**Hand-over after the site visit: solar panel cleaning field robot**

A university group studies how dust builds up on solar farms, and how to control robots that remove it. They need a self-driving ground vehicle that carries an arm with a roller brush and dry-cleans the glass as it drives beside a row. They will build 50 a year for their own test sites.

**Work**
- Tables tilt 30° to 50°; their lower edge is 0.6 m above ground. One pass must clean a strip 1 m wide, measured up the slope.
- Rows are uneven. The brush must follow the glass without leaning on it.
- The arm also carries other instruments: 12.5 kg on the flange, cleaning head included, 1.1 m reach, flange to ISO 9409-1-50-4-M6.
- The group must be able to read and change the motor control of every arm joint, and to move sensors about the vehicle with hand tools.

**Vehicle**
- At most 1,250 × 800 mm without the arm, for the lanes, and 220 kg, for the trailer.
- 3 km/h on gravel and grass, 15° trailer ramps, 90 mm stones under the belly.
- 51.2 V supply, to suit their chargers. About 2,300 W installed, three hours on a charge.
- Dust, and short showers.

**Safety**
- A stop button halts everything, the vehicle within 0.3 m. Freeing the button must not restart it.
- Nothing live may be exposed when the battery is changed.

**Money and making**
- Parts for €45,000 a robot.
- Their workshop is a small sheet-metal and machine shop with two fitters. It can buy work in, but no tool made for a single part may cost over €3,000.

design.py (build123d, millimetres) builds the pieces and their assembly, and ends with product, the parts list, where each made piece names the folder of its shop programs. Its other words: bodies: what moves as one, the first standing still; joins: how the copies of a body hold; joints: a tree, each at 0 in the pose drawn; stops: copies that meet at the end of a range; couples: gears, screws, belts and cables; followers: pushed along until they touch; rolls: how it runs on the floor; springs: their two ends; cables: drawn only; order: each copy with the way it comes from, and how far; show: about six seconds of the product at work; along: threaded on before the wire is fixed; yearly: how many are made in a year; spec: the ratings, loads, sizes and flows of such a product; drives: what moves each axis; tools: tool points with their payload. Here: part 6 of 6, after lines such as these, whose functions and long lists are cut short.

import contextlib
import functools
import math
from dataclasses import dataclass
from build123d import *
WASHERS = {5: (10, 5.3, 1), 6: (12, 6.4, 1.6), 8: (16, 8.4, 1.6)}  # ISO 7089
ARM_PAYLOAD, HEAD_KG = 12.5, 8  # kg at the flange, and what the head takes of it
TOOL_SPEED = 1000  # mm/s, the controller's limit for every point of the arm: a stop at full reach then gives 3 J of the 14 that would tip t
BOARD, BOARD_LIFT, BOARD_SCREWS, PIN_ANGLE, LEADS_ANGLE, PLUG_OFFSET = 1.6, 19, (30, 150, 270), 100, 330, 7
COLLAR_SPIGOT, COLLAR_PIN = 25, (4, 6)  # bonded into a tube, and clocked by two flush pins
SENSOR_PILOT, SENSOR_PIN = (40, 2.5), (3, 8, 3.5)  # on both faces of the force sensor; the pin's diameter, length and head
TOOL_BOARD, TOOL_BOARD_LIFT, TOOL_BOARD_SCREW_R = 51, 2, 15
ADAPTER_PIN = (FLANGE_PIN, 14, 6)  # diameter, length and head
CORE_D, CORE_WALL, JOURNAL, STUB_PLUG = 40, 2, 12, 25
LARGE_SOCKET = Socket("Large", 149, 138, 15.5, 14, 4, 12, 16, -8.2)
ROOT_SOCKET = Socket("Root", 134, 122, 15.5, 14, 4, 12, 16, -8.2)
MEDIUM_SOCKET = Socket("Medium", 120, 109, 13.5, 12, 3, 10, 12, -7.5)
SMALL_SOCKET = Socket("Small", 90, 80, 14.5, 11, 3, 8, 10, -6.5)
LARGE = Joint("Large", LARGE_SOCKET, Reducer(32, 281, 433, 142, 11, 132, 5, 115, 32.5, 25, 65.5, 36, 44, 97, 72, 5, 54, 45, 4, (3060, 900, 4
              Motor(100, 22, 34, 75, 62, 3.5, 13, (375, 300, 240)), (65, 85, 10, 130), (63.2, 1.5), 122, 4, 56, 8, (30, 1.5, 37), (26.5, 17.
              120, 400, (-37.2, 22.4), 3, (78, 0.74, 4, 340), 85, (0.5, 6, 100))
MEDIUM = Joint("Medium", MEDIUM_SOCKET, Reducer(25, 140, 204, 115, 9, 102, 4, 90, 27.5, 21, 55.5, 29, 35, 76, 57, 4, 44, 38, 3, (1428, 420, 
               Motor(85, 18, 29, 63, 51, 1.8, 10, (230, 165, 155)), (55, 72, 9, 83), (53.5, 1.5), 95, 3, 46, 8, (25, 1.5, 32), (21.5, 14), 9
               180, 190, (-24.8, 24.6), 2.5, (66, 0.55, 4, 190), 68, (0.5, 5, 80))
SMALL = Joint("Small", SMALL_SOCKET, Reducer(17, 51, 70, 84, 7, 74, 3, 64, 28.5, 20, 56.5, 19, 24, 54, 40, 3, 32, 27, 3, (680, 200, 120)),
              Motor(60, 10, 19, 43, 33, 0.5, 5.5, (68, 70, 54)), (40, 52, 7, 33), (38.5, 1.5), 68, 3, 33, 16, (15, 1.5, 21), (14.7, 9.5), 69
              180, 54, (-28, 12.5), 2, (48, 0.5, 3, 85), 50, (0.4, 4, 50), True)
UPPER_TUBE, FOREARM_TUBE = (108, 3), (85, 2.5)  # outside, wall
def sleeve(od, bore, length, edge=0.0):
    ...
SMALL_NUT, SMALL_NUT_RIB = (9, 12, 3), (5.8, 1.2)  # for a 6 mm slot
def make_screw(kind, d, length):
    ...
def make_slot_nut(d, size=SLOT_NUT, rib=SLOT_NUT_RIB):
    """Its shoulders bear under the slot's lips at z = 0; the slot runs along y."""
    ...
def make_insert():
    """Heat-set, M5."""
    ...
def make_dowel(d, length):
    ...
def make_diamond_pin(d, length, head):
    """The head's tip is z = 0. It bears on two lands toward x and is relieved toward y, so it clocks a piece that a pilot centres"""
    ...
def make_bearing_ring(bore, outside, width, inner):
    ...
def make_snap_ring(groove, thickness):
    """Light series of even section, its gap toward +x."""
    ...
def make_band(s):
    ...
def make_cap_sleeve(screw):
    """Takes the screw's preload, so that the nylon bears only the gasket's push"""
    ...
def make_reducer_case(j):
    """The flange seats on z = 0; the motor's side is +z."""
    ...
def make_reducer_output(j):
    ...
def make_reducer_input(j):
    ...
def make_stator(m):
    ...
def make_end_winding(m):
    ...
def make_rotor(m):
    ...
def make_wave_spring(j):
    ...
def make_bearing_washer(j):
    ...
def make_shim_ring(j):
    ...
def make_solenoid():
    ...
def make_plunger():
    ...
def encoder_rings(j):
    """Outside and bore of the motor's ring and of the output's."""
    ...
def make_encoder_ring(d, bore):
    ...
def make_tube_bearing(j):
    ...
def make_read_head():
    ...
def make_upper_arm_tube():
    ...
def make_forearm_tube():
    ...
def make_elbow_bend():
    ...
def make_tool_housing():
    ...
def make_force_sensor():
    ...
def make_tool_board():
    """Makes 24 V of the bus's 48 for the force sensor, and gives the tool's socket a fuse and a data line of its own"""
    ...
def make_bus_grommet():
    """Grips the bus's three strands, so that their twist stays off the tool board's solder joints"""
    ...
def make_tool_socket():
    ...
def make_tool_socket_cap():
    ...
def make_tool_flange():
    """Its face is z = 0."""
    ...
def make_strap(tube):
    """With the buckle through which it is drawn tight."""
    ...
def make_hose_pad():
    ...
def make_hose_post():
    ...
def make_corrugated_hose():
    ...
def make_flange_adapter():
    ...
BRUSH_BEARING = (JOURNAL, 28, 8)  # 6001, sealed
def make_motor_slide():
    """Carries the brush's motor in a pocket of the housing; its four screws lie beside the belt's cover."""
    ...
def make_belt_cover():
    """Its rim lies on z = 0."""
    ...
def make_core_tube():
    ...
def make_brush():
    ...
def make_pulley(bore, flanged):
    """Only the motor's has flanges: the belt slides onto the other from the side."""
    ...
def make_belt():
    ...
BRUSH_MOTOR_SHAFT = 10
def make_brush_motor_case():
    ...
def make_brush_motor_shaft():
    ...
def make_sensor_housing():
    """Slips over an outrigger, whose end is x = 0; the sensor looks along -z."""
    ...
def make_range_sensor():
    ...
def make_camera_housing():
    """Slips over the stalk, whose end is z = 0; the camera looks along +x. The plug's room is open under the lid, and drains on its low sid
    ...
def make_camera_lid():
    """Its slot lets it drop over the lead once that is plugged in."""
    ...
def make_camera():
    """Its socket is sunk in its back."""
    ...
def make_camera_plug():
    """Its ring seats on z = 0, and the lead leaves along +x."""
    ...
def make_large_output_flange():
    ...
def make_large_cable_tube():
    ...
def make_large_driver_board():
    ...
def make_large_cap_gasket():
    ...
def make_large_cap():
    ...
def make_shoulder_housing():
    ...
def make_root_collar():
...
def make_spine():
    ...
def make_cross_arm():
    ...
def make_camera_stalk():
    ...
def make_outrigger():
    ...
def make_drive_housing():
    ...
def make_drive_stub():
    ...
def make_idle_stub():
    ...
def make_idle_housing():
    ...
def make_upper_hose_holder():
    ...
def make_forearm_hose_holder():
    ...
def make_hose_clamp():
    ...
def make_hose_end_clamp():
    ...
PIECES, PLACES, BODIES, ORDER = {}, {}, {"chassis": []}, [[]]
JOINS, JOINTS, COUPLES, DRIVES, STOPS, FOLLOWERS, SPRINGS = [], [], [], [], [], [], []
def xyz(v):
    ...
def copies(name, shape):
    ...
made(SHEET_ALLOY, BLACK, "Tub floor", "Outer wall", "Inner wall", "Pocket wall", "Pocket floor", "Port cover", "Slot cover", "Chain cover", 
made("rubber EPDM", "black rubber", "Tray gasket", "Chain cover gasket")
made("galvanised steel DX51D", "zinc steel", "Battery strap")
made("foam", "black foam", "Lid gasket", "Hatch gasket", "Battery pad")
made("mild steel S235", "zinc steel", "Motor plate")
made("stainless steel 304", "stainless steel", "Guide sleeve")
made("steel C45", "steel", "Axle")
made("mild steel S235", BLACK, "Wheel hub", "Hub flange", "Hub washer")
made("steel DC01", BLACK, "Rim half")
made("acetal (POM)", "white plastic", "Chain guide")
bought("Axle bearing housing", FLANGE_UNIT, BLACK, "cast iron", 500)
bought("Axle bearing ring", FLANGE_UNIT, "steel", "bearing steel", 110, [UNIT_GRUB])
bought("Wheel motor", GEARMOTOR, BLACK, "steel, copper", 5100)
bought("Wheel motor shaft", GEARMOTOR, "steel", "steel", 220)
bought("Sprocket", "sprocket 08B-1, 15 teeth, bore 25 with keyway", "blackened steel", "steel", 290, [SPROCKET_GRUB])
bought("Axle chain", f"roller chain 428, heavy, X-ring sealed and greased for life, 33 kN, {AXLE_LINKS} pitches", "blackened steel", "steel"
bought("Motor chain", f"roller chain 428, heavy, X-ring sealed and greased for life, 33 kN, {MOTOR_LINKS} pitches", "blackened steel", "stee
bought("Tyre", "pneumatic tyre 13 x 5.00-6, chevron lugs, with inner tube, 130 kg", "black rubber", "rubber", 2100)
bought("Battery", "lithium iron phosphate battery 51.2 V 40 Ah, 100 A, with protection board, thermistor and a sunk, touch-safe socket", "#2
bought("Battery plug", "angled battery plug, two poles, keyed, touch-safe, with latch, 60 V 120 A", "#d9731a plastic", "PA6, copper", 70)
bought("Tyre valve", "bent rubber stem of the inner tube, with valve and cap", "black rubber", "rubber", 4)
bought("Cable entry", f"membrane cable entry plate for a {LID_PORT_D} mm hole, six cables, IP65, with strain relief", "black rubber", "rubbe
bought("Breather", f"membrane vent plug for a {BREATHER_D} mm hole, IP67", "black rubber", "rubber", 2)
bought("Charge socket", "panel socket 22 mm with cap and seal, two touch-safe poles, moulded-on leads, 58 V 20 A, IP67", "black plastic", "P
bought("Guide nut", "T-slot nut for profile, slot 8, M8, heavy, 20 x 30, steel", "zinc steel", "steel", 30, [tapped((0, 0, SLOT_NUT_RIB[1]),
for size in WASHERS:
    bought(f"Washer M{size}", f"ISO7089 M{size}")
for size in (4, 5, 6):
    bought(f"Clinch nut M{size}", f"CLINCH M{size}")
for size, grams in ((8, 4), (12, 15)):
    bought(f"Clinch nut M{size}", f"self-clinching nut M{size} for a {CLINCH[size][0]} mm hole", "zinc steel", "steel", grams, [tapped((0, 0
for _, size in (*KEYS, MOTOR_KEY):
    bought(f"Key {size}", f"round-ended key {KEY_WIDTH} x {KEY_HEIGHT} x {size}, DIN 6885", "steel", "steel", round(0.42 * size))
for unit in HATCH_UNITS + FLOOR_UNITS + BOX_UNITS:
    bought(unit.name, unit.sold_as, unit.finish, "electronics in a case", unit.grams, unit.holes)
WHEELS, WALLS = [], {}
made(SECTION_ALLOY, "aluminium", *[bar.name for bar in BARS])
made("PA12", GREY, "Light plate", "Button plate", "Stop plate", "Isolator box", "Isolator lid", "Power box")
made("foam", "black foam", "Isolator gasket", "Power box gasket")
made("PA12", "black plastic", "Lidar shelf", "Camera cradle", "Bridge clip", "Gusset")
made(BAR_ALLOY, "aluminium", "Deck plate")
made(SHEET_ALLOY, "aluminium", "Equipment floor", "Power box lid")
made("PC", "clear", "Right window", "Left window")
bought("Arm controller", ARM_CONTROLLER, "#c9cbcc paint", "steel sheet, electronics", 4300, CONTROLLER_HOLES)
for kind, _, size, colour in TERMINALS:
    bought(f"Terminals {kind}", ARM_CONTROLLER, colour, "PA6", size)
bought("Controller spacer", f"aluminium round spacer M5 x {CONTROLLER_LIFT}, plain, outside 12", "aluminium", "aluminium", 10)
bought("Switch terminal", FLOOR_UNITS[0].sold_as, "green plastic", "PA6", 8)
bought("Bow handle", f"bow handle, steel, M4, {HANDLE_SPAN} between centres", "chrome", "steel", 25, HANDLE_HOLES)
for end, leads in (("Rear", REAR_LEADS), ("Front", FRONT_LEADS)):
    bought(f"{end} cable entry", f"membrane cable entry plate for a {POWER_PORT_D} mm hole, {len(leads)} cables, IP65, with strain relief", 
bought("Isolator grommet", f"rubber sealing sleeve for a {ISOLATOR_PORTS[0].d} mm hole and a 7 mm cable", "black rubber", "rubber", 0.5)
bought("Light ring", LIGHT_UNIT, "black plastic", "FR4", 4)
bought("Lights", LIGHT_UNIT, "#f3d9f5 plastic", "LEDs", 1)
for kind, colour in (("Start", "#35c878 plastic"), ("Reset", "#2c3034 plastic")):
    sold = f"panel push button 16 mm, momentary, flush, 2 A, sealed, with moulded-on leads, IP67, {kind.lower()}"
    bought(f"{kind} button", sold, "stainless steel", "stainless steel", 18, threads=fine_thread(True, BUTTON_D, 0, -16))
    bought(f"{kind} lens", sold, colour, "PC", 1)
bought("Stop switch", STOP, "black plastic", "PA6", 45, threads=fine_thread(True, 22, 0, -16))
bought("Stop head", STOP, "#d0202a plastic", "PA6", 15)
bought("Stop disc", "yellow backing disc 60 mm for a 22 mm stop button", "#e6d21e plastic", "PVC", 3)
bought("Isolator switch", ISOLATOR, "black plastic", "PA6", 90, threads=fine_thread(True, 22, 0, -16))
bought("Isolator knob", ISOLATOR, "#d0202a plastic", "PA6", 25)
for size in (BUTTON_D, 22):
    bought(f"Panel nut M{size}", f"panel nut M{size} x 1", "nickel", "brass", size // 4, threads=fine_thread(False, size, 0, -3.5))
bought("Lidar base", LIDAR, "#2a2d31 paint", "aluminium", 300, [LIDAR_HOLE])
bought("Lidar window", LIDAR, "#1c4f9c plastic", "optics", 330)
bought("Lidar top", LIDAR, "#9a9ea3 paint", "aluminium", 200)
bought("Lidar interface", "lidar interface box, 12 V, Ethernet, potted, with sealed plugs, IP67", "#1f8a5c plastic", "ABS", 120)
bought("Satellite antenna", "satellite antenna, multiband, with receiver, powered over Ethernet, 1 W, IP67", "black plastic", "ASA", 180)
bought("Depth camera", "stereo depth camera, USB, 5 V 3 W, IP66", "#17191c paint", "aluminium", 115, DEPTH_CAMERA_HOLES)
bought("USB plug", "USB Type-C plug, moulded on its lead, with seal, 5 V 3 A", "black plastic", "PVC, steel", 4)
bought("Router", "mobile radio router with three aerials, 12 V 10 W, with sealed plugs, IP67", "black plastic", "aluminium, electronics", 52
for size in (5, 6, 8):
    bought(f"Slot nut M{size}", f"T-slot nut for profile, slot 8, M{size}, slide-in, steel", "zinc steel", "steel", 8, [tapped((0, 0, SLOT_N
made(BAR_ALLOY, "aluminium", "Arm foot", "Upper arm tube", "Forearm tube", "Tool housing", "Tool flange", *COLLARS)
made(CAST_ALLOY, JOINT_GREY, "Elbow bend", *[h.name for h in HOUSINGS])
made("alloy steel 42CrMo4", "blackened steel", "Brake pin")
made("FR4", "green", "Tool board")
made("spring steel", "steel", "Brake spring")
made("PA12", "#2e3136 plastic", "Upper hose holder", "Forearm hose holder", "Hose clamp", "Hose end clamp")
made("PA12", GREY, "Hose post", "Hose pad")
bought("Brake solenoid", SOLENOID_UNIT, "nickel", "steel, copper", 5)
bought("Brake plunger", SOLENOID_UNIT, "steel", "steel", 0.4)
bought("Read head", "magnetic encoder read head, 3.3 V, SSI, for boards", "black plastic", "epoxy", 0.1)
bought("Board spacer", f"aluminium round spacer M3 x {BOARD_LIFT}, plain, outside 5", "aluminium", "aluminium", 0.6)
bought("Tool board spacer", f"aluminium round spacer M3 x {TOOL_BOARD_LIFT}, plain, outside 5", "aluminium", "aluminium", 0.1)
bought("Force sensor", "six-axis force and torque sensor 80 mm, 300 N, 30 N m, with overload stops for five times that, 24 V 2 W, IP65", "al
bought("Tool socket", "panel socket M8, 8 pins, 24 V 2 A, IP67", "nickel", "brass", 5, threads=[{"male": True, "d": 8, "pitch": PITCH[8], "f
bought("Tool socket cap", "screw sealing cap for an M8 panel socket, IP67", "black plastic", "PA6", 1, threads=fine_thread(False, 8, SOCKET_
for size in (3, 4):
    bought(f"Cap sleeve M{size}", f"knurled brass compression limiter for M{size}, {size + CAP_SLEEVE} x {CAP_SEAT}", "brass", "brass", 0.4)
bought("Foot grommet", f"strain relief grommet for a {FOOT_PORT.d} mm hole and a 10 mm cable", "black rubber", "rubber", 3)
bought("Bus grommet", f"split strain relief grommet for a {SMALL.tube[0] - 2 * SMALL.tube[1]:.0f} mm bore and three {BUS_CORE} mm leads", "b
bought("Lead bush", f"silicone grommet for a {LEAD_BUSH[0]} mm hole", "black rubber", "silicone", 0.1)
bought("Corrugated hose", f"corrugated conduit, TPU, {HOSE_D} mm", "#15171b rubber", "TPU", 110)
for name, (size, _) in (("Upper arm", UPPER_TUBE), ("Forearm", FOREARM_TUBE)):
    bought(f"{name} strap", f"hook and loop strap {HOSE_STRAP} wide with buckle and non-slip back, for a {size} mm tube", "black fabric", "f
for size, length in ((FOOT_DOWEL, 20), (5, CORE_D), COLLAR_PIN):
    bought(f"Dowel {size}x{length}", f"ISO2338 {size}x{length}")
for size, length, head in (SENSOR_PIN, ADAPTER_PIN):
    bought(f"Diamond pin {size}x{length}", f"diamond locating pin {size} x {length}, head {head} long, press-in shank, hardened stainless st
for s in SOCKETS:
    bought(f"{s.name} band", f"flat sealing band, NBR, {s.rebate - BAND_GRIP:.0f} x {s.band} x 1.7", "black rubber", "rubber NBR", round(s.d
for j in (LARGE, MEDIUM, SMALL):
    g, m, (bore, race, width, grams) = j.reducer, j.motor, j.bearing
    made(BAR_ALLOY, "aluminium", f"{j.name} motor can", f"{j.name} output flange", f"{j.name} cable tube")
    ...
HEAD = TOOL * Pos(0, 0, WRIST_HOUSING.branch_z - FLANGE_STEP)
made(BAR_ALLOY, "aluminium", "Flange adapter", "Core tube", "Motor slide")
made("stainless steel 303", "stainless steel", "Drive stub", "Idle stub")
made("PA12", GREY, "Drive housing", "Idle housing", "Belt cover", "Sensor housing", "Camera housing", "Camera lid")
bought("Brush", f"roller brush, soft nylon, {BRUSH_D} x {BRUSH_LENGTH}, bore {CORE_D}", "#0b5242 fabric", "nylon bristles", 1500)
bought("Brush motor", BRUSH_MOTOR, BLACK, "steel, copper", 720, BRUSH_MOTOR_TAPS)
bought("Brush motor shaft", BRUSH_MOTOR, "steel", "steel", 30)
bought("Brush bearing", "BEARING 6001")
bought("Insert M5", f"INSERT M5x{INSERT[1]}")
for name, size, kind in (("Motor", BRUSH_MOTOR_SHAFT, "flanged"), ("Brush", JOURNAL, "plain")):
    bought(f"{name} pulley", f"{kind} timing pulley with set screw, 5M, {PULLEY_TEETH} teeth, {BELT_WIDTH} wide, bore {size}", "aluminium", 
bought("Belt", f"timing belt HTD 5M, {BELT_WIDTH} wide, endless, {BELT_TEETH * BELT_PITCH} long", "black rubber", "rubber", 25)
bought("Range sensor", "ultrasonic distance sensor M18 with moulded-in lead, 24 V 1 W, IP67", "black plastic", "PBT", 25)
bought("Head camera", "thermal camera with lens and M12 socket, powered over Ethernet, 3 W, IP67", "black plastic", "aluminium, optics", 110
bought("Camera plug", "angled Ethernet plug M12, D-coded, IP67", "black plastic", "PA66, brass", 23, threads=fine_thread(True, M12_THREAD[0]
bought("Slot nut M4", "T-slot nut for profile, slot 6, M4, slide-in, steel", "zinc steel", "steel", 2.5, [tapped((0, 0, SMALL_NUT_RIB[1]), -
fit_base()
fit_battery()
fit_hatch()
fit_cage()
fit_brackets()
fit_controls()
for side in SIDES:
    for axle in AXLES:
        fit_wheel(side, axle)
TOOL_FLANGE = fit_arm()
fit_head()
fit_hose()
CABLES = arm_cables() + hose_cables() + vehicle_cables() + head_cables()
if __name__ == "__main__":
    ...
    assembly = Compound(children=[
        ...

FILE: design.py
        *copies("Large output flange", make_large_output_flange()),  # Large output flange
        *copies("Cap screw M5x12", make_screw("ISO4762", 5, 12)),  # Cap screw M5x12
        *copies("Large cable tube", make_large_cable_tube()),  # Large cable tube
        *copies("Large output encoder ring", make_encoder_ring(*encoder_rings(LARGE)[1])),  # Large output encoder ring
        *copies("Set screw M3x4", make_screw("ISO4026", 3, 4)),  # Set screw M3x4
        *copies("Board spacer", sleeve(5, 3.2, BOARD_LIFT)),  # Board spacer
        *copies("Large driver board", make_large_driver_board()),  # Large driver board
        *copies("Brake solenoid", make_solenoid()),  # Brake solenoid
        *copies("Brake plunger", make_plunger()),  # Brake plunger
        *copies("Read head", make_read_head()),  # Read head
        *copies("Cap screw M3x25", make_screw("ISO4762", 3, 25)),  # Cap screw M3x25
        *copies("Large cap gasket", make_large_cap_gasket()),  # Large cap gasket
        *copies("Large cap", make_large_cap()),  # Large cap
        *copies("Cap sleeve M4", make_cap_sleeve(4)),  # Cap sleeve M4
        *copies("Large band", make_band(LARGE_SOCKET)),  # Large band
        *copies("Shoulder housing", make_shoulder_housing()),  # Shoulder housing
        *copies("Upper arm tube", make_upper_arm_tube()),  # Upper arm tube
        *copies("Root collar", make_root_collar()),  # Root collar
        *copies("Elbow collar", make_elbow_collar()),  # Elbow collar
        *copies("Dowel 4x6", make_dowel(*COLLAR_PIN)),  # Dowel 4x6
        *copies("Root band", make_band(ROOT_SOCKET)),  # Root band
        *copies("Elbow housing", make_elbow_housing()),  # Elbow housing
        *copies("Medium motor can", make_medium_motor_can()),  # Medium motor can
        *copies("Medium bearing wave washer", make_bearing_washer(MEDIUM)),  # Medium bearing wave washer
        *copies("Medium bearing outer", make_bearing_ring(*MEDIUM.bearing[:3], False)),  # Medium bearing outer
        *copies("Medium bearing inner", make_bearing_ring(*MEDIUM.bearing[:3], True)),  # Medium bearing inner
        *copies("Medium stator", make_stator(MEDIUM.motor)),  # Medium stator
        *copies("Medium winding", make_end_winding(MEDIUM.motor)),  # Medium winding
        *copies("Medium reducer case", make_reducer_case(MEDIUM)),  # Medium reducer case
        *copies("Medium reducer output", make_reducer_output(MEDIUM)),  # Medium reducer output
        *copies("Medium reducer input", make_reducer_input(MEDIUM)),  # Medium reducer input
        *copies("Medium rotor shaft", make_medium_rotor_shaft()),  # Medium rotor shaft
        *copies("Medium rotor", make_rotor(MEDIUM.motor)),  # Medium rotor
        *copies("Medium tube bearing", make_tube_bearing(MEDIUM)),  # Medium tube bearing
        *copies("Cap screw M3x12", make_screw("ISO4762", 3, 12)),  # Cap screw M3x12
        *copies("Medium brake spacer", make_medium_brake_spacer()),  # Medium brake spacer
        *copies("Medium brake star", make_medium_brake_star()),  # Medium brake star
        *copies("Medium wave spring", make_wave_spring(MEDIUM)),  # Medium wave spring
        *copies("Medium shim ring", make_shim_ring(MEDIUM)),  # Medium shim ring
        *copies("Medium snap ring", make_snap_ring(*MEDIUM.snap_ring)),  # Medium snap ring
        *copies("Medium motor encoder ring", make_encoder_ring(*encoder_rings(MEDIUM)[0])),  # Medium motor encoder ring
        *copies("Cap screw M4x20", make_screw("ISO4762", 4, 20)),  # Cap screw M4x20
        *copies("Medium output flange", make_medium_output_flange()),  # Medium output flange
        *copies("Cap screw M4x10", make_screw("ISO4762", 4, 10)),  # Cap screw M4x10
        *copies("Medium cable tube", make_medium_cable_tube()),  # Medium cable tube
        *copies("Medium output encoder ring", make_encoder_ring(*encoder_rings(MEDIUM)[1])),  # Medium output encoder ring
        *copies("Medium driver board", make_medium_driver_board()),  # Medium driver board
        *copies("Medium cap gasket", make_medium_cap_gasket()),  # Medium cap gasket
        *copies("Medium cap", make_medium_cap()),  # Medium cap
        *copies("Cap sleeve M3", make_cap_sleeve(3)),  # Cap sleeve M3
        *copies("Cap screw M3x10", make_screw("ISO4762", 3, 10)),  # Cap screw M3x10
        *copies("Sunk screw M3x10", make_screw("ISO10642", 3, 10)),  # Sunk screw M3x10
        *copies("Medium band", make_band(MEDIUM_SOCKET)),  # Medium band
        *copies("Elbow bend", make_elbow_bend()),  # Elbow bend
        *copies("Forearm tube", make_forearm_tube()),  # Forearm tube
        *copies("Forearm collar", make_forearm_collar()),  # Forearm collar
        *copies("Sunk screw M3x8", make_screw("ISO10642", 3, 8)),  # Sunk screw M3x8
        *copies("Small band", make_band(SMALL_SOCKET)),  # Small band
        *copies("Forearm housing", make_forearm_housing()),  # Forearm housing
        *copies("Small motor can", make_small_motor_can()),  # Small motor can
        *copies("Small bearing wave washer", make_bearing_washer(SMALL)),  # Small bearing wave washer
        *copies("Small bearing outer", make_bearing_ring(*SMALL.bearing[:3], False)),  # Small bearing outer
        *copies("Small bearing inner", make_bearing_ring(*SMALL.bearing[:3], True)),  # Small bearing inner
        *copies("Small stator", make_stator(SMALL.motor)),  # Small stator
        *copies("Small winding", make_end_winding(SMALL.motor)),  # Small winding
        *copies("Small reducer case", make_reducer_case(SMALL)),  # Small reducer case
        *copies("Small reducer output", make_reducer_output(SMALL)),  # Small reducer output
        *copies("Small reducer input", make_reducer_input(SMALL)),  # Small reducer input
        *copies("Small rotor shaft", make_small_rotor_shaft()),  # Small rotor shaft
        *copies("Small rotor", make_rotor(SMALL.motor)),  # Small rotor
        *copies("Small tube bearing", make_tube_bearing(SMALL)),  # Small tube bearing
        *copies("Cap screw M3x20", make_screw("ISO4762", 3, 20)),  # Cap screw M3x20
        *copies("Small brake spacer", make_small_brake_spacer()),  # Small brake spacer
        *copies("Small brake star", make_small_brake_star()),  # Small brake star
        *copies("Small wave spring", make_wave_spring(SMALL)),  # Small wave spring
        *copies("Small shim ring", make_shim_ring(SMALL)),  # Small shim ring
        *copies("Small snap ring", make_snap_ring(*SMALL.snap_ring)),  # Small snap ring
        *copies("Small motor encoder ring", make_encoder_ring(*encoder_rings(SMALL)[0])),  # Small motor encoder ring
        *copies("Cap screw M3x16", make_screw("ISO4762", 3, 16)),  # Cap screw M3x16
        *copies("Small output flange", make_small_output_flange()),  # Small output flange
        *copies("Cap screw M3x8", make_screw("ISO4762", 3, 8)),  # Cap screw M3x8
        *copies("Small cable tube", make_small_cable_tube()),  # Small cable tube
        *copies("Small output encoder ring", make_encoder_ring(*encoder_rings(SMALL)[1])),  # Small output encoder ring
        *copies("Small driver board", make_small_driver_board()),  # Small driver board
        *copies("Small cap gasket", make_small_cap_gasket()),  # Small cap gasket
        *copies("Small cap", make_small_cap()),  # Small cap
        *copies("Wrist housing", make_wrist_housing()),  # Wrist housing
        *copies("Bus grommet", make_bus_grommet()),  # Bus grommet
        *copies("Tool housing", make_tool_housing()),  # Tool housing

        *copies("Diamond pin 3x8", make_diamond_pin(*SENSOR_PIN)),  # Diamond pin 3x8
        *copies("Tool socket", make_tool_socket()),  # Tool socket
        *copies("Tool socket cap", make_tool_socket_cap()),  # Tool socket cap
        *copies("Force sensor", make_force_sensor()),  # Force sensor
        *copies("Tool board spacer", sleeve(5, 3.2, TOOL_BOARD_LIFT)),  # Tool board spacer
        *copies("Tool board", make_tool_board()),  # Tool board
        *copies("Button screw M3x10", make_screw("ISO7380", 3, 10)),  # Button screw M3x10
        *copies("Tool flange", make_tool_flange()),  # Tool flange
        *copies("Flange adapter", make_flange_adapter()),  # Flange adapter
        *copies("Diamond pin 6x14", make_diamond_pin(*ADAPTER_PIN)),  # Diamond pin 6x14
        *copies("Cap screw M6x25", make_screw("ISO4762", 6, 25)),  # Cap screw M6x25
        *copies("Spine", make_spine()),  # Spine
        *copies("Cross arm", make_cross_arm()),  # Cross arm
        *copies("Camera stalk", make_camera_stalk()),  # Camera stalk
        *copies("Camera housing", make_camera_housing()),  # Camera housing
        *copies("Head camera", make_camera()),  # Head camera
        *copies("Camera plug", make_camera_plug()),  # Camera plug
        *copies("Camera lid", make_camera_lid()),  # Camera lid
        *copies("Outrigger", make_outrigger()),  # Outrigger
        *copies("Button screw M6x20", make_screw("ISO7380", 6, 20)),  # Button screw M6x20
        *copies("Slot nut M4", make_slot_nut(4, SMALL_NUT, SMALL_NUT_RIB)),  # Slot nut M4
        *copies("Sensor housing", make_sensor_housing()),  # Sensor housing
        *copies("Range sensor", make_range_sensor()),  # Range sensor
        *copies("Drive housing", make_drive_housing()),  # Drive housing
        *copies("Brush bearing", sleeve(BRUSH_BEARING[1], JOURNAL, BRUSH_BEARING[2], 0.3)),  # Brush bearing
        *copies("Insert M5", make_insert()),  # Insert M5
        *copies("Core tube", make_core_tube()),  # Core tube
        *copies("Drive stub", make_drive_stub()),  # Drive stub
        *copies("Dowel 5x40", make_dowel(5, 40)),  # Dowel 5x40
        *copies("Idle stub", make_idle_stub()),  # Idle stub
        *copies("Brush", make_brush()),  # Brush
        *copies("Idle housing", make_idle_housing()),  # Idle housing
        *copies("Brush motor", make_brush_motor_case()),  # Brush motor
        *copies("Brush motor shaft", make_brush_motor_shaft()),  # Brush motor shaft
        *copies("Motor slide", make_motor_slide()),  # Motor slide
        *copies("Sunk screw M4x12", make_screw("ISO10642", 4, 12)),  # Sunk screw M4x12
        *copies("Brush pulley", make_pulley(JOURNAL, False)),  # Brush pulley
        *copies("Set screw M4x6", make_screw("ISO4026", 4, 6)),  # Set screw M4x6
        *copies("Motor pulley", make_pulley(BRUSH_MOTOR_SHAFT, True)),  # Motor pulley
        *copies("Belt", make_belt()),  # Belt
        *copies("Washer M5", sleeve(*WASHERS[5])),  # Washer M5
        *copies("Cap screw M5x16", make_screw("ISO4762", 5, 16)),  # Cap screw M5x16
        *copies("Set screw M4x16", make_screw("ISO4026", 4, 16)),  # Set screw M4x16
        *copies("Belt cover", make_belt_cover()),  # Belt cover
        *copies("Tapping screw 3.5x13", make_screw("TAPPING", 3.5, 13)),  # Tapping screw 3.5x13
        *copies("Upper hose holder", make_upper_hose_holder()),  # Upper hose holder
        *copies("Upper arm strap", make_strap(UPPER_TUBE[0])),  # Upper arm strap
        *copies("Forearm hose holder", make_forearm_hose_holder()),  # Forearm hose holder
        *copies("Forearm strap", make_strap(FOREARM_TUBE[0])),  # Forearm strap
        *copies("Corrugated hose", make_corrugated_hose()),  # Corrugated hose
        *copies("Hose post", make_hose_post()),  # Hose post
        *copies("Hose clamp", make_hose_clamp()),  # Hose clamp
        *copies("Hose pad", make_hose_pad()),  # Hose pad
        *copies("Hose end clamp", make_hose_end_clamp()),  # Hose end clamp
    ])

product = {
    "name": "Six-wheeled solar panel cleaning robot with a six-axis arm and a roller brush",
    "yearly": 50,
    "pieces": PIECES,
    "bodies": BODIES,
    "joins": JOINS,
    "joints": JOINTS,
    "couples": COUPLES,
    "followers": FOLLOWERS,
    "stops": STOPS,
    "springs": SPRINGS,
    "drives": DRIVES,
    "rolls": {"along": [1, 0, 0], "wheels": WHEELS, "driven_by": "right front wheel"},
    "tools": [{"on": TOOL_FLANGE, "at": xyz(HEAD.position), "payload_kg": ARM_PAYLOAD - HEAD_KG, "speed_limit": TOOL_SPEED}],  # the head that is drawn is part of the arm's rated load
    "cables": CABLES,
    "order": ORDER[0],
    "show": [
        {"move": {"right drive": 270, "left drive": 270, "brush drive": 1800}, "seconds": 1.5, "steady": True},
        {"move": {"shoulder": 22, "elbow": -8, "wrist 1": -14, "brush drive": 2400}, "seconds": 0.8},
        {"move": {"base": -35, "wrist 2": 30, "wrist 3": 40, "wrist 1": -35, "elbow": 15}, "seconds": 1.2},
        {"move": {"base": 0, "shoulder": 0, "elbow": 0, "wrist 1": 0, "wrist 2": 0, "wrist 3": 0, "brush drive": 3000}, "seconds": 1.2},
        {"move": {"right drive": 0, "left drive": 0, "brush drive": 4800}, "seconds": 1.5, "steady": True}],
    "spec": {"grams": 160000, "volts": 51.2, "watts": 2300, "run_hours": 3},
}
